We keep getting asked for a small motorised linear slide by people who build compact CNC machines and pick-and-place rigs. They want a ready-made ball screw axis to bolt in, lying flat or standing upright. I'd like 200 mm of stroke, 40 kg carried lying down and 20 kg upright (call it 196 N of push), and 250 mm/s top speed. Reversing shouldn't lose more than 0.05 mm. With the load centred it should run at least 5,000 km.

We ship it without a motor. Buyers fit a NEMA 23 stepper: 38.1 mm pilot, four holes on a 47.14 mm square, 0.9 N m holding torque, a 1/4 inch or 8 mm shaft up to 24 mm long. Its front bearing shouldn't see more than 75 N sideways. Lighter slides in the series will use NEMA 17 (31 mm square, M3), so make the motor end suit both. The machine holds the slide from below with M5 screws in two rows 20 mm apart. Payloads bolt on with M4, pattern up to you. Keep it within 360 x 75 x 80 mm without the motor, and under 2 kg. There'll be dust and chips about, so leave places for an optional cover and for limit switches. People will home it by running slowly into the end of travel, and a stall there must do no harm.

We expect about 1,000 a year. It's a mid-priced product: cost matters, but not at the expense of accuracy. We have CNC mills and lathes, saws, grinding, sheet metal and a small print room, plus outside suppliers for castings, mouldings, extrusions, heat treatment, anodising and catalogue parts. Nobody here can make ball screws or linear guides.

The designer's answer:

**What the motor can push, and what pushes back**

Lifting 20 kg takes 196 N. With a 5 mm lead and 90% efficiency that is 196 × 0.005 / (2π × 0.9) = 0.17 N m, well inside the motor's 0.9 N m. The same motor stalled against a stop pushes 2π × 0.9 × 0.9 / 0.005 = 1.02 kN. That stall, not the payload, sizes the thrust path.

The ball screw is given, but its lead is mine to choose. A 10 mm lead would reach 250 mm/s at 1,500 rpm, which suits a stepper better. But one 1.8 degree step would then be 0.05 mm, the whole allowance for lost motion. At 5 mm the step is 0.025 mm, and I pay for it with 3,000 rpm at top speed. I take a rolled 16 x 5 screw, grade C7, bought with its ends machined and its nut loaded. The nut has 0.02 mm of axial play.

**One rail under the screw**

The screw should carry thrust only, so a profile rail takes weight and moments. Two rails beside the screw need two 27 mm guide blocks and a 28 mm nut abreast: 82 mm, over the 75 mm limit before any gaps. Two abreast under the screw need 54 mm between the walls. Walls and saddle add 36 mm, which makes 90 mm. So one MGN12 rail lies on the floor of a channel, directly under the screw, with one long MGN12H block. The next size of block is 32 mm wide and would fill the channel from wall to wall. A second block on the same rail would lengthen the slide by about 31 mm, and a centred load lying down does not need it.

With 40 kg and the carriage on it, the block carries about 396 N. Its life is (3,700 / 396)³ × 50 km, about 40,000 km.

**Keeping chips out of a 43 mm body**

An open rail would be cheaper, but chips would reach it from the sides as well as from above. I use an aluminium channel with walls 1.8 mm thick and 32 mm apart. The carriage is a saddle that reaches over each wall with 0.6 mm of clearance. It rises again outside to two payload ledges at 63.5 mm, with M4 threads 25 mm apart along the slide and 61 mm across. Between ledge and wall run two deep slots for the legs of an optional U-shaped cover, which makes a labyrinth. Without the cover the channel is open above, and chips can fall onto screw and rail, so a machine that makes chips needs it.

Body and carriage are constant sections, and 1,000 a year pays for two extrusion dies in 6063-T6. The body's section brings the M5 slots underneath, the side slots for switch brackets and the ports for the end screws. Extruded faces are not true enough to locate a rail, so one seat is milled for both rail and bearing block, with the -y flanks as datum.

The usual flanged nut for this screw has a 48 mm flange, which cannot pass between the walls. A cylindrical nut, 28 x 40, does. It lies in a 28.3 mm bore, so it finds the screw's axis before a loose flange clamps it with four M3 screws. At 1 N m each pulls about 1.5 kN, 6 kN together, against the 1.02 kN stall.

**Fixed at the motor, free at the other end**

A deep-groove bearing at the fixed end would add its own end play to the nut's. I use a matched pair of 7900 angular contact bearings, back to back, with an axial limit of 1.4 kN. Their outer rings bear on a 1 mm web in the bearing block. A steel spacer between the inner rings is ground to that web within 0.005 mm, so a locknut tightened solid gives the preload ground into the pair. At 196 N the pair lasts about (2,900 / 196)³ × 5 km = 16,000 km.

The idle end has a 6900 bearing that can slide 0.4 mm in its plate. A screw 30 K warmer grows 271 × 11.5e-6 × 30 = 0.09 mm.

Block and end plates are milled from 6061-T6. Their bores and dowel holes are cut in one clamping, because the dowels set the alignment. The block's foot butts on the motor plate, which backs it when the carriage stalls at the idle end.

**A coupling that spares the motor's bearing**

Dowels and bores may be out by 0.03 mm, the pilot's play by 0.025 and the motor's own run-out by 0.035: 0.09 mm in all. With a rigid coupling, the shafts act roughly like a 6.35 mm steel bar, 45 mm long and held at both ends. Its stiffness is 12 × 206,000 × 80 / 45³ = 2,200 N/mm, so 0.09 mm gives about 200 N. The motor allows 75 N.

So I make an Oldham coupling, 20 mm in diameter and 25 mm long: two 7075 clamp hubs with crossed tenons, and a disc of PTFE-filled acetal between them. The disc's slots are 0.03 mm narrower than the tenons, so there is no backlash. A bore through the disc lets a 24 mm motor shaft end 1 mm from the screw, which keeps the slide short. A slit brass sleeve adapts the 8 mm bore to the 1/4 inch shaft.

**Putting it together**

1. The square nuts slide into their slots first, because the end plates will close them. Rail, guide block and carriage follow, pushed against their datum flanks. The four guide screws must go in now, because the nut will cover them.
2. The screw passes in from the idle end with its nut and idle bearing. Block, thrust bearings, spacer and locknut follow from the motor end, then the motor plate and the foot screws.
3. With the carriage run up to the block, a 250 mm bit through the open idle end tightens the nut's flange. The idle plate closes that end.
4. The coupling goes in through the motor plate's opening.

The buyer tightens the motor first, then clamps its hub with a 0.6 mm feeler between the hubs. No cable moves with the carriage: the motor's leads stay at the fixed end, the brake's at the idle end. The nut is greased through the carriage's deck.

**Against the brief**

- Stroke 200 mm: met between the stops, with 5.5 mm more at each end. With only 0.5 mm there, limit switches that must stop full speed would stand 5 mm further in and leave 201 - 2 × 5.5 = 190 mm. So each end has 5 mm more, one turn of the screw, and such switches leave 211 - 2 × 5.5 = 200 mm. The stopping distance is to be tested: if it is over 5 mm, the stroke between switches is still a miss, and body, rail and screw must grow by twice the excess.
- 40 kg lying: met for a centred load. All 40 kg on one ledge gives 392 N × 30.5 mm = 12 N m, above the 10 N m I allow for short spells. A load that far off centre needs a second guide block.
- 20 kg upright: met for thrust, missed for holding the load. The screw runs back, and a brake on the motor drops the load if the coupling's disc breaks, so the screw's idle end needs a spring-applied brake, still to be sized, and a longer journal and a plate to carry it. It grips only when its current is cut: if the disc breaks in motion the load still falls, so the machine must keep people from under it. The model that follows has neither this brake nor a second guide block; the brake, the answer on that block, the test of the stopping distance and the costing hold up its release.
- 5,000 km: met lying, by calculation, for the guide, the thrust bearings and the ball screw, which lasts (9,600 / 196)³ × 5 km = 590,000 km. The coupling's disc wears, and its life is to be tested. Upright I estimate 10,000 km with the load's centre at the payload face, to be tested. If the centre stands 31 mm above that face, the moment is already 10 N m and the life 10,000 × (20 / 51)³ = 600 km, a miss. A second guide block cures it, but makes the slide 331 + 31 = 362 mm long even without the brake, and with it perhaps heavier than 2 kg: is that allowed, upright or for a load far off centre?
- 250 mm/s: missed at full load upright, because a stepper has little torque left at 3,000 rpm. Full load needs a driver of higher voltage, chosen to leave the motor 2 × 0.17 = 0.34 N m there, half of it for friction and acceleration. Lightly loaded I expect 250 mm/s to be reached; both are to be tested with the motor.
- Lost motion 0.05 mm: the nut's 0.02 mm is the main share. To be tested.
- 75 N on the motor's bearing: I estimate 45 N at worst with the disc greased. Dry, a disc of plain acetal would give about 90 N. PTFE-filled acetal has a third less friction, for 90 × 2/3 = 60 N dry. To be tested. The disc is a wear part and must stay greased. The filled grade is weaker, so the test must include a stall.
- NEMA 23 and both shafts: met, with a 38.15 mm pilot seat, M4 threads on a 47.14 mm square, and room for 24 mm of shaft. NEMA 17: the holes are there, but that motor needs a centring ring and its own sleeve, and the plate must come off to reach its screws.
- M5 rows 20 mm apart, M4 payload threads, places for cover and switches: met.
- Size: met without the brake, 331 x 68 x 71.5 mm. That leaves at most 29 mm for the brake; whether one fits is to be checked. The motor plate stands 8 mm above the payload face, so a payload may not overhang the carriage by more than 44 mm at that end.
- Mass under 2 kg: estimated at 1.8 kg without the brake, to be weighed. The brake may add 0.2 kg at most, to be checked when it is chosen.
- Stall at the stops: met by calculation, 1.02 kN against the bearings' 1.4 kN. At the idle end it tips the plate about its bottom edge and pulls about 1.8 kN on each upper M4 screw, against a proof load of 5.1 kN for a class 8.8 screw. Its 12.4 mm of thread in the body see 1,800 / (π × 4 × 12.4) = 12 N/mm² of shear, where 6063-T6 bears about 100. The stops are bare. A full-speed crash with 40 kg brings 1.3 J from the payload alone and may mark the bearings, so home at 10 mm/s.
- Mid-range cost: not costed. Bought parts, machining and the two dies are to be priced for 1,000 a year before release.

design.py (build123d, millimetres) builds the pieces and their assembly, and ends with product, the parts list, where each made piece names the folder of its shop programs.

FILE: design.py
"""Ball screw linear slide, 200 mm stroke: the bare axis, ready for a NEMA 23 motor and a cover."""
from math import dist, sqrt

from build123d import *


# The axis. x runs from the idle end of the body toward the motor.
axis_z = 43.5
stroke, overtravel = 200, 5.5  # past a switch at the end of the stroke, full speed has a turn of the screw to stop in
carriage_len = 60
carriage_x = 139  # middle of the carriage
bay = stroke + carriage_len + 2 * overtravel  # idle plate to bearing block
gap = 0.6  # carriage to walls and cover
lead_in, edge_break = 0.5, 0.3
die_r = 0.4  # least corner of an extrusion
slip = 0.02  # play of a located fit
seat_play = 0.1  # rail, guide block and bearing block lie against the -y flank of their seats; this is the room at the other

# Screws. metric: (pitch, clearance hole); heads, ISO 4762: (head, socket, counterbore)
M2_5, M3, M4, M5 = 2.5, 3, 4, 5
metric = {M2_5: (0.45, 2.9), M3: (0.5, 3.4), M4: (0.7, 4.5)}
heads = {M2_5: (4.5, 2, 5), M3: (5.5, 2.5, 6), M4: (7, 3, 7.5)}

# Body
body_len, body_w, base_h = 315, 43, 25.5
inside_w, wall_t, wall_top = 32, 1.8, 45
wall_y = inside_w / 2 + wall_t
channel_y, channel_top, floor_z = 14.5, 23.5, 14
side_slot_z, side_mouth, side_lip = 19, 4.5, 1.4
side_room_h, side_room_t, side_relief = 7.4, 2.6, 1.2  # takes DIN 562 M4 square nuts
line_z, line_w = 14, 0.8  # fine V-groove under the side slot
foot_slot_y, foot_mouth, foot_lip, foot_room_w, foot_room_h = 10, 5.5, 1.8, 8.4, 4.2  # T-slots for M5 square nuts
mount_nut_w, mount_nut_t, mount_nut_xs = 8, 2.7, (40, body_len - 40)  # DIN 562 M5, for the machine's screws
end_screws = [(-18, 11.2), (0, 5), (18, 11.2)]  # M4, in the extrusion's ports
end_screw_len, end_tap, port_d = 16, 14, 3.3
idle_dowels = [(-18, 4), (18, 4)]  # reamed from the rail's seat; they put the idle bearing on the axis
dowel_d, dowel_len, dowel_depth = 4, 12, 7  # ISO 2338 m6
dowel_seat_d, dowel_hole_d = dowel_d - 0.02, dowel_d + slip  # both reamed: pressed in, and a slip fit in the plates
dowel_drill_d, dowel_drill_depth = 3.8, dowel_depth + 1
seat_z, seat_corner = 12.5, 4.5  # milled seat of rail and bearing block
slot_nuts, slot_nut_w, slot_nut_t, slot_nut_x, slot_nut_pitch = 4, 6.8, 2.2, 129.4, 6.85

# Guide: MGN12 rail with an MGN12H block
# With the load over the carriage's middle it lasts 40,000 km under 40 kg lying and 10,000 km under 20 kg upright; 10 N m of moment are for short spells only.
rail_w, rail_h, rail_len, rail_pitch, rail_holes, rail_sink = 12, 8, 265, 25, 10, 4.5
rail_race_z, rail_race_r, rail_tap = 5.8, 1.2, 5.3
guide_w, guide_h, guide_lift, guide_len, guide_steel, guide_holes, guide_tap = 27, 13, 3, 45.4, 32.4, 20, 3.5
rail_xs = [bay / 2 + (k - (rail_holes - 1) / 2) * rail_pitch for k in range(rail_holes)]
guide_top = seat_z + guide_h

# Seat of the cover, on idle plate and bearing block
crown_z, crown_y, neck_y, shoulder_z, shoulder_y, cove_r = 61, 19.5, 18.5, 53, 21.5, 2.2

# Bearings 10 x 22 x 6: a 6900 floats at the idle end
bearing_bore, bearing_d, bearing_w, inner_ring_d = 10, 22, 6, 13.8
abutment_d = 19.5  # the shoulders touch the outer rings only
fixed_seat_d, idle_seat_d, idle_journal_d = bearing_d + 0.01, bearing_d + 0.02, bearing_bore + 0.01  # H7, G7 and m5
web_t, spacer_bore = 1, 10.1  # web between the outer rings of the pair
spacer_t = web_t  # equal within 0.005, so that the tight locknut gives the pair the light preload that is ground into it
idle_x, idle_float = 0.3, 0.4  # the screw's idle shoulder, and room for the screw to grow
idle_seat_depth = bearing_w - idle_x + idle_float

# End plates
plate_t, plate_chamfer, end_sink = 8, 0.8, 4.4
plate_lift = 0.1  # the plates stay above the body's mounting face
idle_w, idle_h, idle_r, idle_foot_r = 48, 62.5, 3, 1.5
rebate_t, rebate_z = 5.5, 40.5
motor_w, motor_r, motor_opening = 56, 4, 23
motor_h = axis_z + motor_w / 2
nema23_square, nema23_pilot, pilot_depth = 47.14, 38.15, 2.5  # NEMA 23 face: four M4 threads
nema17_square, nema17_sink = 31, 3.4  # NEMA 17 holes, for lighter slides of the series; that motor brings a 38.1/22 centring ring and an 8/5 sleeve

# Bearing block
block_t, block_w = 10, 28
boss_d, boss_h = 25.5, 2 * bearing_w + web_t - block_t
foot_len = body_len - bay  # the foot butts on the motor plate, which backs it when the carriage meets either stop
foot_t, foot_xs, foot_y = 10, (17.5, 29), 10
motor_dowels = [(way * foot_y, seat_z + foot_t / 2) for way in (-1, 1)]  # in the foot's end: they put the motor's pilot on the bearings' axis

# Carriage
carriage_w, carriage_top, skirt_z, ledge_w = 68, 63.5, 35, 7
payload_xs, payload_tap = (-25, 0, 25), 10  # M4, depth
cover_slot_z, keel_z = 40, channel_top + gap
flag_xs, flag_tap = (-10, 10), 6  # M3 under each skirt, for a limit switch's flag
pocket_depth, pocket_w, pocket_r = 9, 32, 3.5  # hides the nut's flange and screws
guide_grip, flange_tap, nipple_hole = 2, 6, 6  # the heads of the guide screws lie clear below the nut's bore
ledge_y, guide_seat_w = (carriage_w - ledge_w) / 2, guide_w + seat_play
deck_z, keel_lip, pocket_x = crown_z - gap, guide_top - keel_z, pocket_depth - carriage_len / 2

# Ball screw 1605, right-handed: rolled, hardened and straightened, and bought with its ends machined and its nut loaded
screw_d, lead, track_r, arch_r, arch_shift = 16, 5, 8.3, 1.5, 0.1  # gothic groove
crest_r, crest_line = 0.5, 0.15  # rounded crests, with a fine line down their middle
collar_d, collar_len = 12.8, 0.5  # bears on the inner ring only
centre_d, socket_af, socket_depth = 3, 4, 5  # a key in the idle end holds the screw while the locknut is tightened
clip_groove_d, clip_groove_w = 9.6, 1.1  # DIN 471 10 x 1
lock_d, lock_pitch, lock_relief_d, lock_relief_w, lock_relief_r = 8, 0.75, 6.8, 1.5, 0.4
lock_len, lock_af, lock_hex, lock_barrel_d = 6, 12, 3, 10.5
draw_room = 0.2  # journal and thread end this short of the faces that are drawn up on them
stub_d = 6.35  # seat of the coupling
clip_x, lock_x = idle_x - bearing_w, bay + 2 * bearing_w + spacer_t
thread_x, stub_x = lock_x - draw_room, lock_x + lock_len - draw_room

# Ball nut: the cylindrical 16 x 5 nut, clamped between a shoulder of the carriage and a loose flange
nut_d, nut_len, nut_bore, wiper_d = 28, 40, 16.2, 21
nut_seat_d, nut_opening = nut_d + 0.3, 22.5  # the nut finds the screw's axis before the flange is tightened
flange_w, flange_t, flange_holes, flange_gap = 30, 5, 24, 0.3  # the nut stands proud of the pocket's floor by the gap, so the flange grips it
key_w, key_len, key_depth, key_slot_w = 4, 16, 2.4, 4.5  # DIN 6885 A 4 x 4 x 16, in a slot of the deck
nipple_x, nipple_d, nipple_h, nipple_thread, nipple_flat = 7.5, 5, 2.8, 3, 0.3
nut_start = pocket_x - flange_gap  # from the carriage's middle
nut_end, key_slot_end, key_slot_z = nut_start + nut_len, nut_start + (nut_len + key_len) / 2 + 1, axis_z + nut_d / 2 - 1

# Coupling: two clamp hubs meet at the line round its middle; an Oldham disc slides on their crossed tenons, inside their rims
coupling_d, coupling_len, cut_x, cut_w = 20, 25, 13, 0.6
hollow_d, tenon_w, tenon_h, tenon_r, tenon_angle = 18, 3, 2.7, 1.1, 45  # the tenons lie either side of the clamping slit
disc_float, disc_end_play = 0.3, 0.2  # the disc's room along each tenon, and between the hubs
disc_grip, disc_flank, disc_slot_depth = 0.03, 7, tenon_h + 0.1  # its slots are gauged 0.01 to 0.05 narrower than the tenons, so it has no backlash
barrel_room_d, barrel_room = 11, 2  # the locknut's barrel reaches into it
motor_shaft_d, motor_shaft_room = 8, 25  # takes NEMA 23 shafts to 24 long
sleeve_bore, sleeve_len, sleeve_collar_d, sleeve_collar = 6.35, 11, 10, 1  # for the NEMA 23 shaft of 1/4 inch; left out for one of 8
clamp_xs, clamp_y, clamp_seat, clamp_len = (6, 20.5), 6.6, 2.5, 8  # M2.5
coupling_x, stub_end = lock_x + lock_len - barrel_room, body_len + plate_t - motor_shaft_room
screw_hub_face, motor_hub_face = cut_x - cut_w / 2, cut_x + cut_w / 2
disc_d, disc_bore, disc_t = hollow_d - 2 * disc_float, motor_shaft_d + 2 * disc_float, 2 * tenon_h + cut_w - disc_end_play

LOW = (Align.CENTER, Align.CENTER, Align.MIN)
HIGH = (Align.CENTER, Align.CENTER, Align.MAX)


def rounded(corners):
    """A face through corners (u, v) or (u, v, radius)."""
    with BuildSketch(mode=Mode.PRIVATE) as face:
        Polygon(*[c[:2] for c in corners], align=None)
        for r in sorted({c[2] for c in corners if len(c) == 3}):
            spots = [c[:2] for c in corners if c[2:] == (r,)]
            fillet([v for v in face.vertices() if any(dist((v.X, v.Y), spot) < 1e-6 for spot in spots)], r)
    return face.sketch


def both_sides(half):
    """The corners of a symmetric outline, from those of its right half, bottom to top."""
    return [*half, *[(-u, *rest) for u, *rest in reversed(half)]]


def square(side, u=0, v=0):
    return [(u + a * side / 2, v + b * side / 2) for a, b in ((-1, -1), (1, -1), (1, 1), (-1, 1))]


def across(x):
    """The plane across the slide at x; its axes are y and z."""
    return Plane.YZ.offset(x)


def turned(profile):
    """A solid of revolution about x, through corners (x, diameter) or (x, diameter, radius)."""
    with BuildPart(mode=Mode.PRIVATE) as part:
        with BuildSketch():
            add(rounded([(x, d / 2, *r) for x, d, *r in profile]))
        revolve(axis=Axis.X)
    return part.part


def tapped(d, depth):
    """A blind tapped hole down from z = 0, with the tap drill's run-on and point."""
    core, drilled = (d - metric[d][0]) / 2, depth + 2 * metric[d][0]
    with BuildPart(mode=Mode.PRIVATE) as hole:
        with BuildSketch(Plane.XZ):
            Polygon((0, 0), (0, -drilled - 0.36 * core), (core, -drilled), (core, -depth), (d / 2, -depth), (d / 2, 0), align=None)
        revolve(axis=Axis.Z)
    return hole.part


def dowel_seat():
    """A blind reamed hole down from z = 0, with the drill's run-on and point."""
    core, r = dowel_drill_d / 2, dowel_seat_d / 2
    with BuildPart(mode=Mode.PRIVATE) as hole:
        with BuildSketch(Plane.XZ):
            Polygon((0, 0), (0, -dowel_drill_depth - 0.36 * core), (core, -dowel_drill_depth), (core, -dowel_depth), (r, -dowel_depth), (r, -edge_break), (r + edge_break, 0), align=None)
        revolve(axis=Axis.Z)
    return hole.part


def body_section():
    lip_y, back_y = body_w / 2 - side_lip, body_w / 2 - side_lip - side_room_t
    half = []
    for way in (-1, 1):  # T-slot underneath
        mouth, room = foot_slot_y + way * foot_mouth / 2, foot_slot_y + way * foot_room_w / 2
        half += [(mouth, 0, die_r), (mouth, foot_lip, die_r), (room, foot_lip, die_r), (room, foot_lip + foot_room_h, die_r)][::-way]
    half += [(body_w / 2, 0, 1), (body_w / 2, line_z - line_w / 2), ((body_w - line_w) / 2, line_z), (body_w / 2, line_z + line_w / 2)]
    for way in (-1, 1):  # side slot
        mouth, room = side_slot_z + way * side_mouth / 2, side_slot_z + way * side_room_h / 2
        half += [(body_w / 2, mouth, die_r), (lip_y, mouth, die_r), (lip_y, room, die_r), (back_y, room, die_r), (back_y, mouth), (back_y - side_relief, mouth - way * side_relief, 1.5)][::-way]
    half += [(body_w / 2, base_h, 1), (wall_y, base_h, die_r), (wall_y, wall_top, die_r), (wall_y - wall_t, wall_top, die_r),
             (wall_y - wall_t, channel_top, die_r), (channel_y, channel_top, die_r), (channel_y, floor_z, die_r)]
    with BuildSketch(mode=Mode.PRIVATE) as section:
        add(rounded(both_sides(half)))
        with Locations(*end_screws, *idle_dowels):
            Circle(port_d / 2, mode=Mode.SUBTRACT)
    return section.sketch


def seat_outline(over=0):
    """Plan of the milled seat: a groove for the rail that widens for the bearing block's foot. The -y flanks are the datum of both."""
    rail, foot, step = rail_w / 2, block_w / 2, bay - seat_corner - 1
    half = [(-over, rail), (step, rail), (step, foot, seat_corner), (body_len + over, foot)]
    return rounded([*[(x, -y, *r) for x, y, *r in half], *[(x, y + seat_play, *r) for x, y, *r in reversed(half)]])


def make_body():
    with BuildPart() as body:
        with BuildSketch(across(0)):
            add(body_section())
        extrude(amount=body_len)
        with BuildSketch(Plane.XY.offset(seat_z)):
            add(seat_outline())
        extrude(amount=floor_z - seat_z, mode=Mode.SUBTRACT)
        with Locations(*[(x, 0, seat_z) for x in rail_xs]):
            Cylinder(M3 / 2, rail_tap, align=HIGH, mode=Mode.SUBTRACT)
            Cylinder((M3 - metric[M3][0]) / 2, seat_z - end_screws[1][1], align=HIGH, mode=Mode.SUBTRACT)
        with Locations(*[(bay + x, way * foot_y, seat_z) for x in foot_xs for way in (-1, 1)]):
            Cylinder(M4 / 2, seat_z - foot_lip - foot_room_h, align=HIGH, mode=Mode.SUBTRACT)
        for x, inward in ((0, 1), (body_len, -1)):
            with BuildSketch(across(x)):
                with Locations(*end_screws):
                    Circle(M4 / 2)
            extrude(amount=inward * end_tap, mode=Mode.SUBTRACT)
        with Locations(*[Location((0, y, z), (0, -90, 0)) for y, z in idle_dowels]):
            add(dowel_seat(), mode=Mode.SUBTRACT)
    return body.part


def cover_seat():
    """Right half of the beaded outline that the cover slides onto, from the shoulder up."""
    return [(shoulder_y, shoulder_z, 0.7), (neck_y, shoulder_z, cove_r), (neck_y, crown_z - 4.5, cove_r), (crown_y, crown_z - 3, 1), (crown_y, crown_z, 2)]


def plate_outline(w, h, r, foot_r):
    return rounded(both_sides([(w / 2, plate_lift, foot_r), (w / 2, h, r)]))


def idle_seat_outline():
    """What the rebate leaves of the idle plate's inner face, run on past the plate's sides."""
    return rounded(both_sides([(idle_w / 2 + 3, 0), (idle_w / 2 + 3, rebate_z), (shoulder_y, rebate_z, cove_r), *cover_seat()]))


def fixing_holes(outward, dowels):
    """Counterbored screw holes and dowel holes of an end plate whose inner face is at x = 0."""
    with BuildPart(mode=Mode.PRIVATE) as holes:
        for places, d, depth in ((end_screws, metric[M4][1], plate_t), (end_screws, heads[M4][2], end_sink), (dowels, dowel_hole_d, plate_t)):
            with BuildSketch(across(outward * plate_t)):
                with Locations(*places):
                    Circle(d / 2)
            extrude(amount=-outward * depth)
        with Locations(*[Location((0, y, z), (0, 90 * outward, 0)) for y, z in dowels]):
            Cone(dowel_hole_d / 2 + edge_break, dowel_hole_d / 2, edge_break, align=LOW)
    return holes.part


def make_idle_plate():
    seat, depth = idle_seat_d, idle_seat_depth
    with BuildPart() as plate:
        with BuildSketch(across(0)):
            add(plate_outline(idle_w, idle_h, idle_r, idle_foot_r))
        extrude(amount=-plate_t)
        chamfer(plate.faces().sort_by(Axis.X)[0].edges(), plate_chamfer)
        with BuildSketch(across(0)):
            add(plate_outline(idle_w, idle_h, idle_r, idle_foot_r))
            add(idle_seat_outline(), mode=Mode.SUBTRACT)
        extrude(amount=-rebate_t, mode=Mode.SUBTRACT)
        with Locations((0, 0, axis_z)):  # the seat in which the bearing floats
            add(turned([(0, 0), (0, seat + 2 * lead_in), (-lead_in, seat), (-depth, seat), (-depth, abutment_d), (-plate_t, abutment_d), (-plate_t, 0)]), mode=Mode.SUBTRACT)
        add(fixing_holes(-1, idle_dowels), mode=Mode.SUBTRACT)
    return plate.part


def make_motor_plate():
    with BuildPart() as plate:
        with BuildSketch(across(0)):
            add(plate_outline(motor_w, motor_h, motor_r, motor_r))
        extrude(amount=plate_t)
        chamfer(plate.faces().sort_by(Axis.X)[-1].edges(), plate_chamfer)
        chamfer(plate.faces().sort_by(Axis.X)[0].edges(), edge_break)
        with Locations((0, 0, axis_z)):
            floor = plate_t - pilot_depth
            add(turned([(0, 0), (0, motor_opening), (floor, motor_opening), (floor, nema23_pilot), (plate_t - lead_in, nema23_pilot),
                        (plate_t, nema23_pilot + 2 * lead_in), (plate_t, 0)]), mode=Mode.SUBTRACT)
        for side, d, depth in ((nema23_square, M4, plate_t), (nema17_square, metric[M3][1], plate_t), (nema17_square, heads[M3][2], nema17_sink)):
            with BuildSketch(across(0)):
                with Locations(*square(side, 0, axis_z)):
                    Circle(d / 2)
            extrude(amount=depth, mode=Mode.SUBTRACT)
        add(fixing_holes(1, motor_dowels), mode=Mode.SUBTRACT)
    return plate.part


def block_outline():
    under = wall_top + gap
    return rounded(both_sides([(block_w / 2, seat_z), (block_w / 2, under, cove_r), (shoulder_y, under), *cover_seat()]))


def make_bearing_block():
    end, seat = block_t + boss_h, fixed_seat_d
    with BuildPart() as block:
        with BuildSketch(across(0)):
            add(block_outline())
        extrude(amount=block_t)
        with Locations((foot_len / 2, 0, seat_z)):
            Box(foot_len, block_w, foot_t, align=LOW)
        with Locations((0, 0, axis_z)):  # a seat for a bearing on each side of the web
            add(turned([(0, 0), (0, boss_d), (end, boss_d), (end, 0)]))
            add(turned([(0, 0), (0, seat + 2 * lead_in), (lead_in, seat), (bearing_w, seat), (bearing_w, abutment_d), (bearing_w + web_t, abutment_d),
                        (bearing_w + web_t, seat), (end - lead_in, seat), (end, seat + 2 * lead_in), (end, 0)]), mode=Mode.SUBTRACT)
        with Locations(*[(x, way * foot_y, seat_z + foot_t) for x in foot_xs for way in (-1, 1)]):
            Hole(metric[M4][1] / 2, foot_t)
        with Locations(*[Location((foot_len, y, z), (0, 90, 0)) for y, z in motor_dowels]):
            add(dowel_seat(), mode=Mode.SUBTRACT)
    return block.part


def carriage_section(stock=0):
    """The saddle reaches over each wall, down outside it, under the cover's leg and up again to a ledge."""
    inner, outer, over = wall_y - wall_t - gap, wall_y + gap, wall_top + gap
    side, ledge, leg = carriage_w / 2, carriage_w / 2 - ledge_w, shoulder_y - gap
    return rounded(both_sides([
        (inner, keel_z, die_r), (inner, over, die_r), (outer, over, die_r), (outer, skirt_z, die_r), (side, skirt_z, die_r), (side, carriage_top + stock), (ledge, carriage_top + stock),
        (ledge, cover_slot_z, 1.5), (leg, cover_slot_z, 1.5), (leg, shoulder_z - gap, 0.7), (neck_y - gap, shoulder_z - gap, 1.5), (neck_y - gap, deck_z, 1.5)]))


def pocket_outline():
    return rounded(both_sides([(pocket_w / 2, keel_z - 20), (pocket_w / 2, axis_z + flange_w / 2 + 0.4, pocket_r)]))


def make_carriage():
    end = carriage_len / 2
    with BuildPart() as carriage:
        with BuildSketch(across(-end)):
            add(carriage_section())
        extrude(amount=carriage_len)
        with Locations((0, seat_play / 2, guide_top)):  # seat of the guide block, whose ground side lies against the -y lip
            Box(carriage_len, guide_seat_w, keel_lip, align=HIGH, mode=Mode.SUBTRACT)
        with BuildSketch(across(-end)):
            add(pocket_outline())
        extrude(amount=pocket_depth, mode=Mode.SUBTRACT)
        with Locations((0, 0, axis_z)):
            add(turned([(pocket_x, 0), (pocket_x, nut_seat_d + 2 * lead_in), (pocket_x + lead_in, nut_seat_d), (nut_end, nut_seat_d), (nut_end, nut_opening),
                        (end, nut_opening), (end, 0)]), mode=Mode.SUBTRACT)
        with BuildSketch(Plane.XY.offset(deck_z)):  # slot for the nut's key
            with Locations(((key_slot_end - end - key_slot_w) / 2, 0)):
                SlotOverall(key_slot_end + end + key_slot_w, key_slot_w)
        extrude(amount=key_slot_z - deck_z, mode=Mode.SUBTRACT)
        with Locations(*[Location((pocket_x, y, z), (0, -90, 0)) for y, z in square(flange_holes, 0, axis_z)]):
            add(tapped(M3, flange_tap), mode=Mode.SUBTRACT)
        with Locations(*[(x, y, deck_z) for x, y in square(guide_holes)]):  # the screws go in before the nut
            CounterBoreHole(metric[M3][1] / 2, heads[M3][2] / 2, deck_z - guide_top - guide_grip, deck_z - guide_top)
        with Locations((nut_start + nipple_x, 0, deck_z)):
            Hole(nipple_hole / 2, deck_z - axis_z - nut_d / 4)
        with Locations(*[(x, way * ledge_y, carriage_top) for x in payload_xs for way in (-1, 1)]):
            add(tapped(M4, payload_tap), mode=Mode.SUBTRACT)
        with Locations(*[Location((x, way * ledge_y, skirt_z), (180, 0, 0)) for x in flag_xs for way in (-1, 1)]):
            add(tapped(M3, flag_tap), mode=Mode.SUBTRACT)
    return carriage.part


def flange_outline():
    return rounded([(*corner, (flange_w - flange_holes) / 2) for corner in square(flange_w)])


def make_nut_flange():
    """Four M3 at 1 N m press the nut on to its shoulder with 6 kN, six times what the motor can push."""
    with BuildPart() as flange:
        with BuildSketch(across(0)):
            add(flange_outline())
            Circle(nut_opening / 2, mode=Mode.SUBTRACT)
            with Locations(*square(flange_holes)):
                Circle(metric[M3][1] / 2, mode=Mode.SUBTRACT)
        extrude(amount=-flange_t)
    return flange.part


def make_spacer():
    with BuildPart() as spacer:
        add(turned([(0, spacer_bore), (0, collar_d), (spacer_t, collar_d), (spacer_t, spacer_bore)]))
    return spacer.part


def make_locknut():
    """M8 x 0.75, tightened solid at 2.5 N m. The hexagon bears on the inner ring; the coupling, clamped against the barrel, keeps it from backing off."""
    with BuildPart() as nut:
        with BuildSketch(across(0)):
            RegularPolygon(lock_af / 2, 6, major_radius=False)
        extrude(amount=lock_hex)
        add(turned([(0, 0), (0, lock_af), (1, lock_af + 2 * sqrt(3)), (lock_len, lock_af + 2 * sqrt(3)), (lock_len, 0)]), mode=Mode.INTERSECT)
        add(turned([(0, 0), (0, lock_barrel_d), (lock_len, lock_barrel_d), (lock_len, 0)]))
        add(turned([(0, 0), (0, lock_d), (lock_len, lock_d), (lock_len, 0)]), mode=Mode.SUBTRACT)
    return nut.part


def hub_hollows():
    """Two hollows in a hub's face leave its rim and the tenon between them."""
    with BuildSketch(mode=Mode.PRIVATE) as hollows:
        Circle(hollow_d / 2)
        Rectangle(coupling_d, tenon_w, mode=Mode.SUBTRACT)
        fillet(hollows.vertices(), tenon_r)
    return hollows.sketch


def disc_slot(flare=4):
    """Plan of a slot in the disc, run on past its rim. The ends flare to clear the tenon's fillets."""
    v = (tenon_w - disc_grip) / 2
    return rounded(both_sides([(disc_flank, -v), (disc_flank + flare, -v - flare), (disc_flank + flare, v + flare), (disc_flank, v)]))


def tenon_plane(x, way):
    """The plane across the coupling at x, with its first axis along the tenon of the hub that faces this way."""
    return across(x).rotated((way * tenon_angle, 0, 0))


def hub(end, face, bore, clamp_x):
    """A hub of the coupling, from its outer end to the face with the tenon; bore is its corners (x, diameter). One screw closes its slit."""
    way, r = 1 if face > end else -1, coupling_d / 2
    with BuildPart(mode=Mode.PRIVATE) as part:
        add(turned([(end, 0), (end, coupling_d - 2 * lead_in), (end + way * lead_in, coupling_d), (face, coupling_d), (face, 0)]))
        with BuildSketch(tenon_plane(face, way)):
            add(hub_hollows())
        extrude(amount=-way * tenon_h, mode=Mode.SUBTRACT)
        mouth = part.faces().sort_by(Axis.X)[-1 if way > 0 else 0]
        chamfer([edge for wire in mouth.inner_wires() for edge in wire.edges()], edge_break)
        floor = face - way * tenon_h
        add(turned([(end, 0), *bore, (floor, bore[-1][1]), (floor, disc_bore), (face, disc_bore), (face, 0)]), mode=Mode.SUBTRACT)
        with Locations(((end + face) / 2, r / 2, 0)):
            Box(coupling_len, r, cut_w, mode=Mode.SUBTRACT)
        with Locations((clamp_x, clamp_y, r)):
            CounterBoreHole(metric[M2_5][1] / 2, heads[M2_5][2] / 2, r - clamp_seat, r)
            Hole(M2_5 / 2, coupling_d)
            Box(heads[M2_5][2], r, r - clamp_seat, align=(Align.CENTER, Align.MIN, Align.MAX), mode=Mode.SUBTRACT)
    return part.part


def make_coupling():
    """The hub on the screw."""
    bore = [(0, barrel_room_d), (barrel_room, barrel_room_d), (barrel_room, stub_d + 2 * edge_break), (barrel_room + edge_break, stub_d)]
    with BuildPart() as coupling:
        add(hub(0, screw_hub_face, bore, clamp_xs[0]))
    return coupling.part


def make_motor_hub():
    """The hub for the motor's 8 mm shaft, or for the sleeve."""
    bore = [(coupling_len, motor_shaft_d + 2 * edge_break), (coupling_len - edge_break, motor_shaft_d)]
    with BuildPart() as motor_hub:
        add(hub(coupling_len, motor_hub_face, bore, clamp_xs[1]))
    return motor_hub.part


def make_coupling_disc():
    """A slot in each face, at right angles; the motor's shaft passes through. It goes in either way round, with lithium grease."""
    with BuildPart() as disc:
        with BuildSketch(across(0)):
            Circle(disc_d / 2)
            Circle(disc_bore / 2, mode=Mode.SUBTRACT)
        extrude(amount=disc_t)
        for x, way in ((0, 1), (disc_t, -1)):
            with BuildSketch(tenon_plane(x, way)):
                add(disc_slot())
            extrude(amount=way * disc_slot_depth, mode=Mode.SUBTRACT)
    return disc.part


def make_sleeve():
    """Slit, so that the motor hub closes it on the motor's shaft."""
    d, e = motor_shaft_d - slip, edge_break
    with BuildPart() as sleeve:
        add(turned([(-sleeve_len, sleeve_bore), (-sleeve_len, d - 2 * e), (e - sleeve_len, d), (0, d), (0, sleeve_collar_d), (sleeve_collar, sleeve_collar_d),
                    (sleeve_collar, sleeve_bore + 2 * e), (sleeve_collar - e, sleeve_bore)]))
        with Locations((0, sleeve_collar_d / 2, 0)):
            Box(3 * sleeve_len, sleeve_collar_d, cut_w, mode=Mode.SUBTRACT)
    return sleeve.part


# Bought parts


def ball_groove():
    """Section of the screw's gothic groove in (x, radius); it blends into the crests."""
    centre, high = Vector(-arch_shift, track_r + arch_shift), screw_d / 2 + 0.05 - crest_r
    root = (0, centre.Y - sqrt(arch_r ** 2 - arch_shift ** 2))
    pivot = Vector(centre.X + sqrt((arch_r + crest_r) ** 2 - (centre.Y - high) ** 2), high)
    with BuildSketch(mode=Mode.PRIVATE) as groove:
        with BuildLine():
            joint = RadiusArc(root, pivot + (centre - pivot).normalized() * crest_r, -arch_r) @ 1
            rim = RadiusArc(joint, pivot + (0, crest_r), crest_r) @ 1
            Polyline(rim, (rim.X, centre.Y), (0, centre.Y))
            mirror(about=Plane.YZ)
        make_face()
    return groove.sketch


def wound(section, radius, start, end, phase):
    """The turns of a right-handed groove about x that passes the top at x = phase; section is drawn in (x, radius)."""
    path = Edge.make_helix(lead, lead, radius).moved(Location(Plane((0, 0, 0), x_dir=(0, 0, 1), z_dir=(1, 0, 0))))
    turn = Solid.sweep((Plane.XZ * section).face(), path, is_frenet=True)
    first = start - lead - (start - phase) % lead
    return [Pos(first + k * lead, 0, 0) * turn for k in range(int((end - first) / lead) + 2)]


def screw_profile():
    """Corners (x, diameter) from the idle end to the coupling's seat."""
    start, c, e, slope, stub = -plate_t, lead_in, edge_break, collar_len + (screw_d - collar_d) / 2, stub_d - slip
    idle_end = [(start, idle_journal_d - 2 * e), (start + e, idle_journal_d), (clip_x - clip_groove_w, idle_journal_d), (clip_x - clip_groove_w, clip_groove_d),
                (clip_x, clip_groove_d), (clip_x, idle_journal_d), (idle_x, idle_journal_d), (idle_x, collar_d), (idle_x + collar_len, collar_d), (idle_x + slope, screw_d)]
    journal = [(bay - slope, screw_d), (bay - collar_len, collar_d), (bay, collar_d), (bay, bearing_bore), (thread_x - e, bearing_bore), (thread_x, bearing_bore - 2 * e)]
    thread = [(thread_x, lock_relief_d, lock_relief_r), (thread_x + lock_relief_w, lock_relief_d, lock_relief_r), (thread_x + lock_relief_w, lock_d),
              (stub_x - c, lock_d), (stub_x, lock_d - 2 * c)]
    return [*idle_end, *journal, *thread, (stub_x, stub, draw_room), (stub_end - e, stub), (stub_end, stub - 2 * e)]


def grooved(profile):
    """A length of the screw, turned to profile, with its ball groove and crest line."""
    start, end = max(profile[0][0], 0), min(profile[-1][0], bay)
    line = rounded([(0, screw_d / 2 - crest_line), *[(way * 2 * crest_line * sqrt(3), screw_d / 2 + crest_line) for way in (1, -1)]])
    with BuildPart(mode=Mode.PRIVATE) as length:
        add(turned(profile), rotation=(45, 0, 0))
        add(wound(ball_groove(), track_r, start, end, 0), mode=Mode.SUBTRACT)
        add(wound(line, screw_d / 2, start, end, lead / 2), mode=Mode.SUBTRACT)
    return length.part.solid()


def make_ball_screw():
    profile, cone = screw_profile(), centre_d / 2 * sqrt(3)
    first, turns = 3, int(bay / lead) - 1
    last = first + turns * lead
    with BuildPart(mode=Mode.PRIVATE) as idle_end:
        add(grooved([(-plate_t, 0), *[p for p in profile if p[0] < first], (first, screw_d), (first, 0)]))
        with BuildSketch(across(-plate_t)):
            RegularPolygon(socket_af / 2, 6, major_radius=False)
        extrude(amount=socket_depth, mode=Mode.SUBTRACT)
    one_turn = grooved([(first, 0), (first, screw_d), (first + lead, screw_d), (first + lead, 0)])
    drive_end = grooved([(last, 0), (last, screw_d), *[p for p in profile if p[0] > last], (stub_end, centre_d), (stub_end - cone, 0)])
    lengths = [idle_end.part, *[Pos(k * lead, 0, 0) * one_turn for k in range(turns)], drive_end]
    with BuildPart() as screw:  # the lengths joined end to end
        add(Solid(Shell([f for part in lengths for f in part.faces() if f.geom_type != GeomType.PLANE or not first - 1 < f.center().X < last + 1])), clean=False)
    return screw.part


def make_ball_nut():
    """With a wiper sunk in each end, a keyway and a grease port; balls and returns are not drawn"""
    e = edge_break
    half = [(e, nut_bore), (e, wiper_d), (0, wiper_d), (0, nut_d - 2 * e), (e, nut_d)]
    with BuildPart() as nut:
        add(turned([*half, *[(nut_len - x, d) for x, d in reversed(half)]]))
        with BuildSketch(Plane.XY.offset(nut_d / 2)):
            with Locations((nut_len / 2, 0)):
                SlotOverall(key_len, key_w - slip)  # P9
        extrude(amount=-key_depth, mode=Mode.SUBTRACT)
        with Locations((nipple_x, 0, nut_d / 2 - nipple_flat)):
            Cylinder(nipple_hole / 2, 1, align=LOW, mode=Mode.SUBTRACT)
            Cylinder(M3 / 2, nut_d / 2, align=HIGH, mode=Mode.SUBTRACT)
    return nut.part


def make_key():
    with BuildPart() as key:
        with BuildSketch():
            SlotOverall(key_len, key_w)
        extrude(amount=key_w)
    return key.part


def make_socket_screw(d, length):
    head, socket, _ = heads[d]
    with BuildPart() as screw:
        Cylinder(head / 2, d, align=LOW)
        chamfer(screw.edges().group_by(Axis.Z)[-1], d / 10)
        Cylinder(d / 2, length, align=HIGH)
        chamfer(screw.edges().group_by(Axis.Z)[0], d / 10)
        with BuildSketch(Plane.XY.offset(d)):
            RegularPolygon(socket / 2, 6, major_radius=False)
        extrude(amount=-0.55 * d, mode=Mode.SUBTRACT)
    return screw.part


def make_dowel():
    with BuildPart() as dowel:
        Cylinder(dowel_d / 2, dowel_len, align=LOW)
        chamfer(dowel.edges().filter_by(GeomType.CIRCLE), 0.4)
    return dowel.part


def make_square_nut(d, w, t):
    with BuildPart() as nut:
        Box(w, w, t, align=LOW)
        Cone(w / 2 + t * sqrt(3), w / 2, t, align=LOW, mode=Mode.INTERSECT)
        Hole(d / 2)
    return nut.part


def make_nipple():
    """Flush funnel nipple, M3."""
    with BuildPart() as nipple:
        Cylinder(nipple_d / 2, nipple_h, align=LOW)
        Cylinder(M3 / 2, nipple_thread, align=HIGH)
        with Locations((0, 0, nipple_h)):
            CounterSinkHole(0.6, 1.6, counter_sink_angle=120)
            Box(0.8, nipple_d, 1.2, mode=Mode.SUBTRACT)
    return nipple.part


def make_inner_ring():
    with BuildPart() as ring:
        Cylinder(inner_ring_d / 2, bearing_w, align=LOW)
        Hole(bearing_bore / 2)
    return ring.part


def make_outer_ring():
    """With its two shields or seals."""
    with BuildPart() as ring:
        Cylinder(bearing_d / 2, bearing_w, align=LOW)
        chamfer(ring.edges().filter_by(GeomType.CIRCLE), 0.3)
        Hole(inner_ring_d / 2 + 0.1)
        with Locations((0, 0, 0), (0, 0, bearing_w)):
            Cylinder(abutment_d / 2, 0.8, mode=Mode.SUBTRACT)
    return ring.part


def make_circlip():
    with BuildPart() as clip:
        with BuildSketch():
            with Locations((0, -0.4)):
                Circle(clip_groove_d / 2 + 1.4)
            with Locations((-1.9, 6.3), (1.9, 6.3)):
                Circle(1.6)
                Circle(0.75, mode=Mode.SUBTRACT)
            Circle(clip_groove_d / 2, mode=Mode.SUBTRACT)
            with Locations((0, 6)):
                Rectangle(1, 6, mode=Mode.SUBTRACT)
        extrude(amount=1)
    return clip.part


def rail_section(play=0):
    with BuildSketch(mode=Mode.PRIVATE) as section:
        Rectangle(rail_w + 2 * play, rail_h + play, align=(Align.CENTER, Align.MIN))
        chamfer(section.vertices(), 0.4)
        with Locations((-rail_w / 2, rail_race_z), (rail_w / 2, rail_race_z)):
            Circle(rail_race_r - play, mode=Mode.SUBTRACT)
    return section.sketch


def make_rail():
    with BuildPart() as rail:
        with BuildSketch(across(0)):
            add(rail_section())
        extrude(amount=rail_len / 2, both=True)
        with Locations(*[(x - bay / 2, 0, rail_h) for x in rail_xs]):
            CounterBoreHole(3.5 / 2, 3, rail_sink)
    return rail.part


def make_guide_block():
    """Steel body, two return caps and two end seals; the ball rows stand as beads in the rail's races"""
    high = guide_h - guide_lift
    with BuildPart() as block:
        with Locations((0, 0, guide_lift)):
            Box(guide_steel, guide_w, high, align=LOW)
            chamfer(block.edges().filter_by(Axis.X), 0.4)
            Box(guide_len - 2, guide_w - 0.8, high - 0.4, align=LOW)
            Box(guide_len, guide_w - 1.6, high - 0.8, align=LOW)
        with BuildSketch(across(0)):
            add(rail_section(0.03))
        extrude(amount=guide_len / 2, both=True, mode=Mode.SUBTRACT)
        with Locations(*[(x, y, guide_h) for x, y in square(guide_holes)]):
            Hole(M3 / 2, guide_tap)
    return block.part


def names(piece, count, first=1):
    return [f"{piece}-{k}" for k in range(first, first + count)]

if __name__ == "__main__":
    to_motor, to_idle = Rot(0, 90, 0), Rot(0, -90, 0)
    nut_x = carriage_x + nut_start
    on_axis, on_nut, on_idle_journal = Pos(0, 0, axis_z), Pos(nut_x, 0, axis_z), Pos(clip_x, 0, axis_z) * to_motor
    thrust_places = [Pos(x, 0, axis_z) * to_motor for x in (bay, bay + bearing_w + web_t)]
    dowel_places = [*[Pos(dowel_depth, y, z) * to_idle for y, z in idle_dowels], *[Pos(body_len - dowel_depth, y, z) * to_motor for y, z in motor_dowels]]
    slot_nut_y = side_lip + slot_nut_t - body_w / 2
    slot_nut_z = side_slot_z - (side_room_h - slot_nut_w) / 2
    grip = plate_t - end_sink
    end_screw, foot_screw = make_socket_screw(M4, end_screw_len), make_socket_screw(M4, 16)
    rail_screw, guide_screw, flange_screw = make_socket_screw(M3, 8), make_socket_screw(M3, 5), make_socket_screw(M3, 10)
    clamp_screw, dowel = make_socket_screw(M2_5, clamp_len), make_dowel()
    slot_nut, mount_nut = make_square_nut(M4, slot_nut_w, slot_nut_t), make_square_nut(M5, mount_nut_w, mount_nut_t)
    inner_ring, outer_ring = make_inner_ring(), make_outer_ring()

    assembly = Compound(children=[
        make_body(),  # Body-1
        make_idle_plate(),  # Idle plate-1
        Pos(body_len, 0, 0) * make_motor_plate(),  # Motor plate-1
        Pos(bay, 0, 0) * make_bearing_block(),  # Bearing block-1
        Pos(bay / 2, 0, seat_z) * make_rail(),  # Rail-1
        *[Pos(x, 0, seat_z + rail_h - rail_sink) * rail_screw for x in rail_xs],  # Rail screw
        *[Pos(x, y, z) * way * end_screw for x, way in ((-grip, to_idle), (body_len + grip, to_motor)) for y, z in end_screws],  # End screw
        *[place * dowel for place in dowel_places],  # Dowel
        *[Pos(bay + x, way * foot_y, seat_z + foot_t) * foot_screw for x in foot_xs for way in (-1, 1)],  # Foot screw
        *[Pos(slot_nut_x + k * slot_nut_pitch, slot_nut_y, slot_nut_z) * Rot(90, 0, 0) * slot_nut for k in range(slot_nuts)],  # Slot nut
        *[Pos(x, way * foot_slot_y, foot_lip) * mount_nut for x in mount_nut_xs for way in (-1, 1)],  # Mounting nut
        on_idle_journal * outer_ring,  # Bearing outer ring-1
        *[place * outer_ring for place in thrust_places],  # Thrust bearing outer ring
        on_axis * make_ball_screw(),  # Ball screw-1
        on_idle_journal * inner_ring,  # Bearing inner ring-1
        *[place * inner_ring for place in thrust_places],  # Thrust bearing inner ring
        Pos(clip_x, 0, axis_z) * to_idle * make_circlip(),  # Circlip-1
        Pos(bay + bearing_w, 0, axis_z) * make_spacer(),  # Spacer-1
        Pos(lock_x, 0, axis_z) * make_locknut(),  # Locknut-1
        Pos(coupling_x, 0, axis_z) * make_coupling(),  # Coupling-1
        Pos(coupling_x + screw_hub_face - tenon_h, 0, axis_z) * make_coupling_disc(),  # Coupling disc-1
        Pos(coupling_x, 0, axis_z) * make_motor_hub(),  # Motor hub-1
        *[Pos(coupling_x + x, clamp_y, axis_z + clamp_seat) * clamp_screw for x in clamp_xs],  # Clamp screw
        Pos(coupling_x + coupling_len, 0, axis_z) * make_sleeve(),  # Sleeve-1
        Pos(carriage_x, 0, 0) * make_carriage(),  # Carriage-1
        Pos(carriage_x, 0, seat_z) * make_guide_block(),  # Guide block-1
        *[Pos(x, y, guide_top + guide_grip) * guide_screw for x, y in square(guide_holes, carriage_x)],  # Guide screw
        on_nut * make_ball_nut(),  # Ball nut-1
        on_nut * Pos(nut_len / 2, 0, nut_d / 2 - key_depth) * make_key(),  # Key-1
        on_nut * make_nut_flange(),  # Nut flange-1
        *[on_nut * Pos(-flange_t, y, z) * to_idle * flange_screw for y, z in square(flange_holes)],  # Flange screw
        on_nut * Pos(nipple_x, 0, nut_d / 2 - nipple_flat) * make_nipple(),  # Grease nipple-1
    ])

    UP, IDLE, MOTOR = [0, 0, 1], [-1, 0, 0], [1, 0, 0]
    black, screw_steel = "#17181b anodised aluminium", "blackened steel"
    back, forth = carriage_len / 2 - carriage_x, bay - carriage_len / 2 - carriage_x
    turns = 360 / lead  # degrees of the screw for a millimetre
    ball_screw = "rolled ball screw 16 x 5, grade C7, ends machined, with cylindrical nut 28 x 40, C 9.6 kN, C0 12.7 kN, axial play 0.02"
    thrust_bearing = "sealed angular contact ball bearing 7900 AC, 10 x 22 x 6, matched for light preload, C 2.9 kN, axial limit 1.4 kN"

    def thrust_rings(k):
        return [f"Thrust bearing inner ring-{k}", f"Thrust bearing outer ring-{k}"]

    product = {
        "name": "Ball screw linear slide, 200 mm stroke",
        "yearly": 1000,
        "part_of": "CNC machine",
        "pieces": {
            "Body": {"folder": "body", "material": "aluminium 6063-T6", "finish": "anodised aluminium"},
            "Idle plate": {"folder": "idle_plate", "material": "aluminium 6061-T6", "finish": black},
            "Motor plate": {"folder": "motor_plate", "material": "aluminium 6061-T6", "finish": black},
            "Bearing block": {"folder": "bearing_block", "material": "aluminium 6061-T6", "finish": black},
            "Carriage": {"folder": "carriage", "material": "aluminium 6063-T6", "finish": black},
            "Nut flange": {"folder": "nut_flange", "material": "aluminium 7075-T6", "finish": black},
            "Spacer": {"folder": "spacer", "material": "free-cutting steel 11SMnPb30", "finish": "steel"},
            "Locknut": {"folder": "locknut", "material": "free-cutting steel 11SMnPb30", "finish": screw_steel,
                        "threads": [{"male": False, "d": lock_d, "pitch": lock_pitch, "from": [0, 0, 0], "to": [lock_len, 0, 0]}]},
            "Coupling": {"folder": "coupling", "material": "aluminium 7075-T6", "finish": "aluminium"},
            "Coupling disc": {"folder": "coupling_disc", "material": "acetal (POM) with PTFE", "finish": "black plastic"},
            "Motor hub": {"folder": "motor_hub", "material": "aluminium 7075-T6", "finish": "aluminium"},
            "Sleeve": {"folder": "sleeve", "material": "brass C360", "finish": "brass"},
            "Ball screw": {"bought": ball_screw, "material": "steel", "finish": "polished steel", "grams": 395,
                           "threads": [{"male": True, "d": lock_d, "pitch": lock_pitch, "from": [stub_x, 0, 0], "to": [thread_x + lock_relief_w, 0, 0]}]},
            "Ball nut": {"bought": ball_screw, "material": "steel", "finish": "steel", "grams": 105,
                         "threads": [{"male": False, "d": 3, "pitch": 0.5, "from": [nipple_x, 0, nut_d / 2 - nipple_flat], "to": [nipple_x, 0, nut_bore / 2]}]},
            "Key": {"bought": f"parallel key DIN 6885 A {key_w} x {key_w} x {key_len}", "material": "steel", "finish": "steel"},
            "Rail": {"bought": "linear guide rail MGN12 x 265", "material": "steel", "finish": "steel", "grams": 172},
            "Guide block": {"bought": "recirculating ball guide block MGN12H, C 3.7 kN, C0 5.9 kN", "material": "steel", "finish": "steel", "grams": 54,
                            "threads": [{"male": False, "d": 3, "pitch": 0.5, "from": [x, y, guide_h], "to": [x, y, guide_h - guide_tap]} for x, y in square(guide_holes)]},
            "Bearing inner ring": {"bought": "BEARING 6900"},
            "Bearing outer ring": {"bought": "BEARING 6900"},
            "Thrust bearing inner ring": {"bought": thrust_bearing, "material": "steel", "finish": "steel", "grams": 3},
            "Thrust bearing outer ring": {"bought": thrust_bearing, "material": "steel", "finish": "steel", "grams": 7},
            "Circlip": {"bought": "circlip DIN 471 10 x 1", "material": "spring steel", "finish": screw_steel, "flexible": True},
            "Slot nut": {"bought": "square nut DIN 562 M4", "material": "steel", "finish": "zinc steel",
                         "threads": [{"male": False, "d": 4, "pitch": 0.7, "from": [0, 0, 0], "to": [0, 0, slot_nut_t]}]},
            "Mounting nut": {"bought": "square nut DIN 562 M5", "material": "steel", "finish": "zinc steel",
                             "threads": [{"male": False, "d": 5, "pitch": 0.8, "from": [0, 0, 0], "to": [0, 0, mount_nut_t]}]},
            "Grease nipple": {"bought": "flush grease nipple M3", "material": "brass", "finish": "brass",
                              "threads": [{"male": True, "d": 3, "pitch": 0.5, "from": [0, 0, 0], "to": [0, 0, -nipple_thread]}]},
            "Dowel": {"bought": f"ISO2338 {dowel_d}x{dowel_len}"},
            "End screw": {"bought": f"ISO4762 M4x{end_screw_len}", "finish": screw_steel},
            "Foot screw": {"bought": "ISO4762 M4x16", "finish": screw_steel},
            "Rail screw": {"bought": "ISO4762 M3x8", "finish": screw_steel},
            "Guide screw": {"bought": "ISO4762 M3x5", "finish": screw_steel},
            "Flange screw": {"bought": "ISO4762 M3x10", "finish": screw_steel},
            "Clamp screw": {"bought": f"ISO4762 M2.5x{clamp_len}", "finish": screw_steel},
        },
        "bodies": {
            "frame": ["Body-1"],
            "spindle": ["Ball screw-1", "Bearing inner ring-1", *names("Thrust bearing inner ring", 2), "Circlip-1", "Spacer-1", "Locknut-1",
                        "Coupling-1", "Coupling disc-1", "Motor hub-1", *names("Clamp screw", 2), "Sleeve-1"],
            "carriage": ["Carriage-1", "Guide block-1", *names("Guide screw", 4), "Ball nut-1", "Key-1", "Nut flange-1", *names("Flange screw", 4), "Grease nipple-1"],
        },
        # Screws and locknut go in with medium threadlocker, which is not listed
        "joins": [
            *[[dowel, "Body-1", "press"] for dowel in names("Dowel", 2)],
            *[[dowel, "Bearing block-1", "press"] for dowel in names("Dowel", 2, first=3)],
            ["Key-1", "Ball nut-1", "press"],
            ["Bearing inner ring-1", "Ball screw-1", "press"],
            ["Circlip-1", "Ball screw-1", "snap"],
            ["Coupling-1", "Ball screw-1", "clamp"],
            ["Coupling disc-1", "Coupling-1", "press"],  # by hand, on the flanks only: the disc still slides along each tenon
            ["Coupling disc-1", "Motor hub-1", "press"],
            ["Motor hub-1", "Sleeve-1", "clamp"],
            *[[nut, "Body-1", "rests"] for nut in names("Slot nut", slot_nuts) + names("Mounting nut", 4)],
        ],
        "joints": [
            {"name": "travel", "type": "slide", "on": "frame", "moves": "carriage", "at": [carriage_x, 0, seat_z + rail_race_z], "axis": MOTOR, "range": [back, forth]},
            {"name": "screw", "type": "hinge", "on": "frame", "moves": "spindle", "at": [bay + bearing_w, 0, axis_z], "axis": IDLE, "range": [back * turns, forth * turns]},
        ],
        # No drives, cables or boards: the machine's 24 V stepper goes on the motor plate. Tighten the motor first, then clamp its hub with a 0.6 feeler in the coupling's line.
        # 250 mm/s take 3,000 rpm, which it reaches only lightly loaded. The screw runs back: upright, its idle end needs a brake.
        "couples": [{"follows": "travel", "drive": "screw", "ratio": 1 / turns, "between": ["Ball nut-1", "Ball screw-1"], "unit": True}],
        # The stops are bare and bear a stall. Home at 10 mm/s and ramp down inside the stroke; a switch that must stop full speed stands at the end of the stroke, 5.5 mm before the stop.
        "stops": [{"joint": "travel", "at": back, "between": ["Carriage-1", "Idle plate-1"]}, {"joint": "travel", "at": forth, "between": ["Carriage-1", "Bearing block-1"]}],
        "tools": [{"on": "Carriage-1", "at": [carriage_x, 0, carriage_top], "payload_kg": 40}],
        "carries": [{"on": ["Carriage-1"], "newtons": 400}],
        # Rail, carriage and bearing block are pushed against their datum flanks while they are tightened; the motor plate pushes the block's foot home.
        # The flange is tightened with the carriage run up to the block, by a 250 mm bit through the open idle end; the idle plate then goes on its dowels.
        "order": [
            {"put": ["Body-1"]},
            *[{"put": [nut], "from": IDLE, "travel": 160} for nut in reversed(names("Slot nut", slot_nuts))],
            {"put": names("Mounting nut", 2), "from": IDLE, "travel": 50},
            {"put": names("Mounting nut", 2, first=3), "from": MOTOR, "travel": 50},
            {"put": names("Dowel", 2), "from": IDLE, "travel": 15},
            {"put": ["Rail-1"], "from": UP, "travel": 40},
            {"put": names("Rail screw", rail_holes), "from": UP, "travel": 45},
            {"put": ["Guide block-1"], "from": IDLE, "travel": 175},
            {"put": ["Carriage-1"], "from": UP, "travel": 30},
            {"put": names("Guide screw", 4), "from": UP, "travel": 45},
            {"group": "ball screw", "steps": [
                {"put": ["Ball screw-1", "Ball nut-1"]},
                {"put": ["Key-1"], "from": UP, "travel": 10},
                {"put": ["Bearing inner ring-1", "Bearing outer ring-1"], "from": IDLE, "travel": 12},
                {"put": ["Circlip-1"], "from": IDLE, "travel": 6}]},
            {"put": ["@ball screw"], "from": IDLE, "travel": 310},
            {"put": ["Grease nipple-1"], "from": UP, "travel": 12},
            {"group": "fixed end", "steps": [
                {"put": ["Bearing block-1"]},
                {"put": names("Dowel", 2, first=3), "from": MOTOR, "travel": 15},
                {"put": thrust_rings(1), "from": IDLE, "travel": 12}]},
            {"put": ["@fixed end"], "from": MOTOR, "travel": 55},
            {"put": ["Spacer-1"], "from": MOTOR, "travel": 45},
            {"put": thrust_rings(2), "from": MOTOR, "travel": 45},
            {"put": ["Locknut-1"], "from": MOTOR, "travel": 40},
            {"put": ["Motor plate-1"], "from": MOTOR, "travel": 15},
            {"put": names("End screw", 3, first=4), "from": MOTOR, "travel": 25},
            {"put": names("Foot screw", 4), "from": UP, "travel": 55},
            {"put": ["Nut flange-1"], "from": IDLE, "travel": 135},
            {"put": names("Flange screw", 4), "from": IDLE, "travel": 135},
            {"put": ["Idle plate-1"], "from": IDLE, "travel": 15},
            {"put": names("End screw", 3), "from": IDLE, "travel": 25},
            {"group": "coupling", "steps": [
                {"put": ["Coupling-1"]},
                {"put": ["Coupling disc-1"], "from": MOTOR, "travel": 10},
                {"put": ["Motor hub-1"], "from": MOTOR, "travel": 10}]},
            {"put": ["@coupling"], "from": MOTOR, "travel": 40},
            {"put": ["Sleeve-1"], "from": MOTOR, "travel": 25},
            {"put": names("Clamp screw", 2), "from": UP, "travel": 25},
        ],
        "show": [{"move": {"screw": (forth - overtravel) * turns}, "seconds": 1.5}, {"move": {"screw": (back + overtravel) * turns}, "seconds": 3}, {"move": {"screw": 0}, "seconds": 1.5}],
        "spec": {
            "size": [body_len + 2 * plate_t, carriage_w, motor_h],
            "grams": 1800,
            "mates": [["Motor plate-1", "NEMA 23"]],
            "work": [{"drive": "screw", "by": "motor", "out": "travel", "travel": stroke, "newtons": 196, "rated": 900}],  # the holding torque of a short NEMA 23 motor
            "loads": [{"on": "Carriage-1", "newtons": 196, "way": IDLE, "at": [carriage_x, -ledge_y, carriage_top]}],
        },
    }
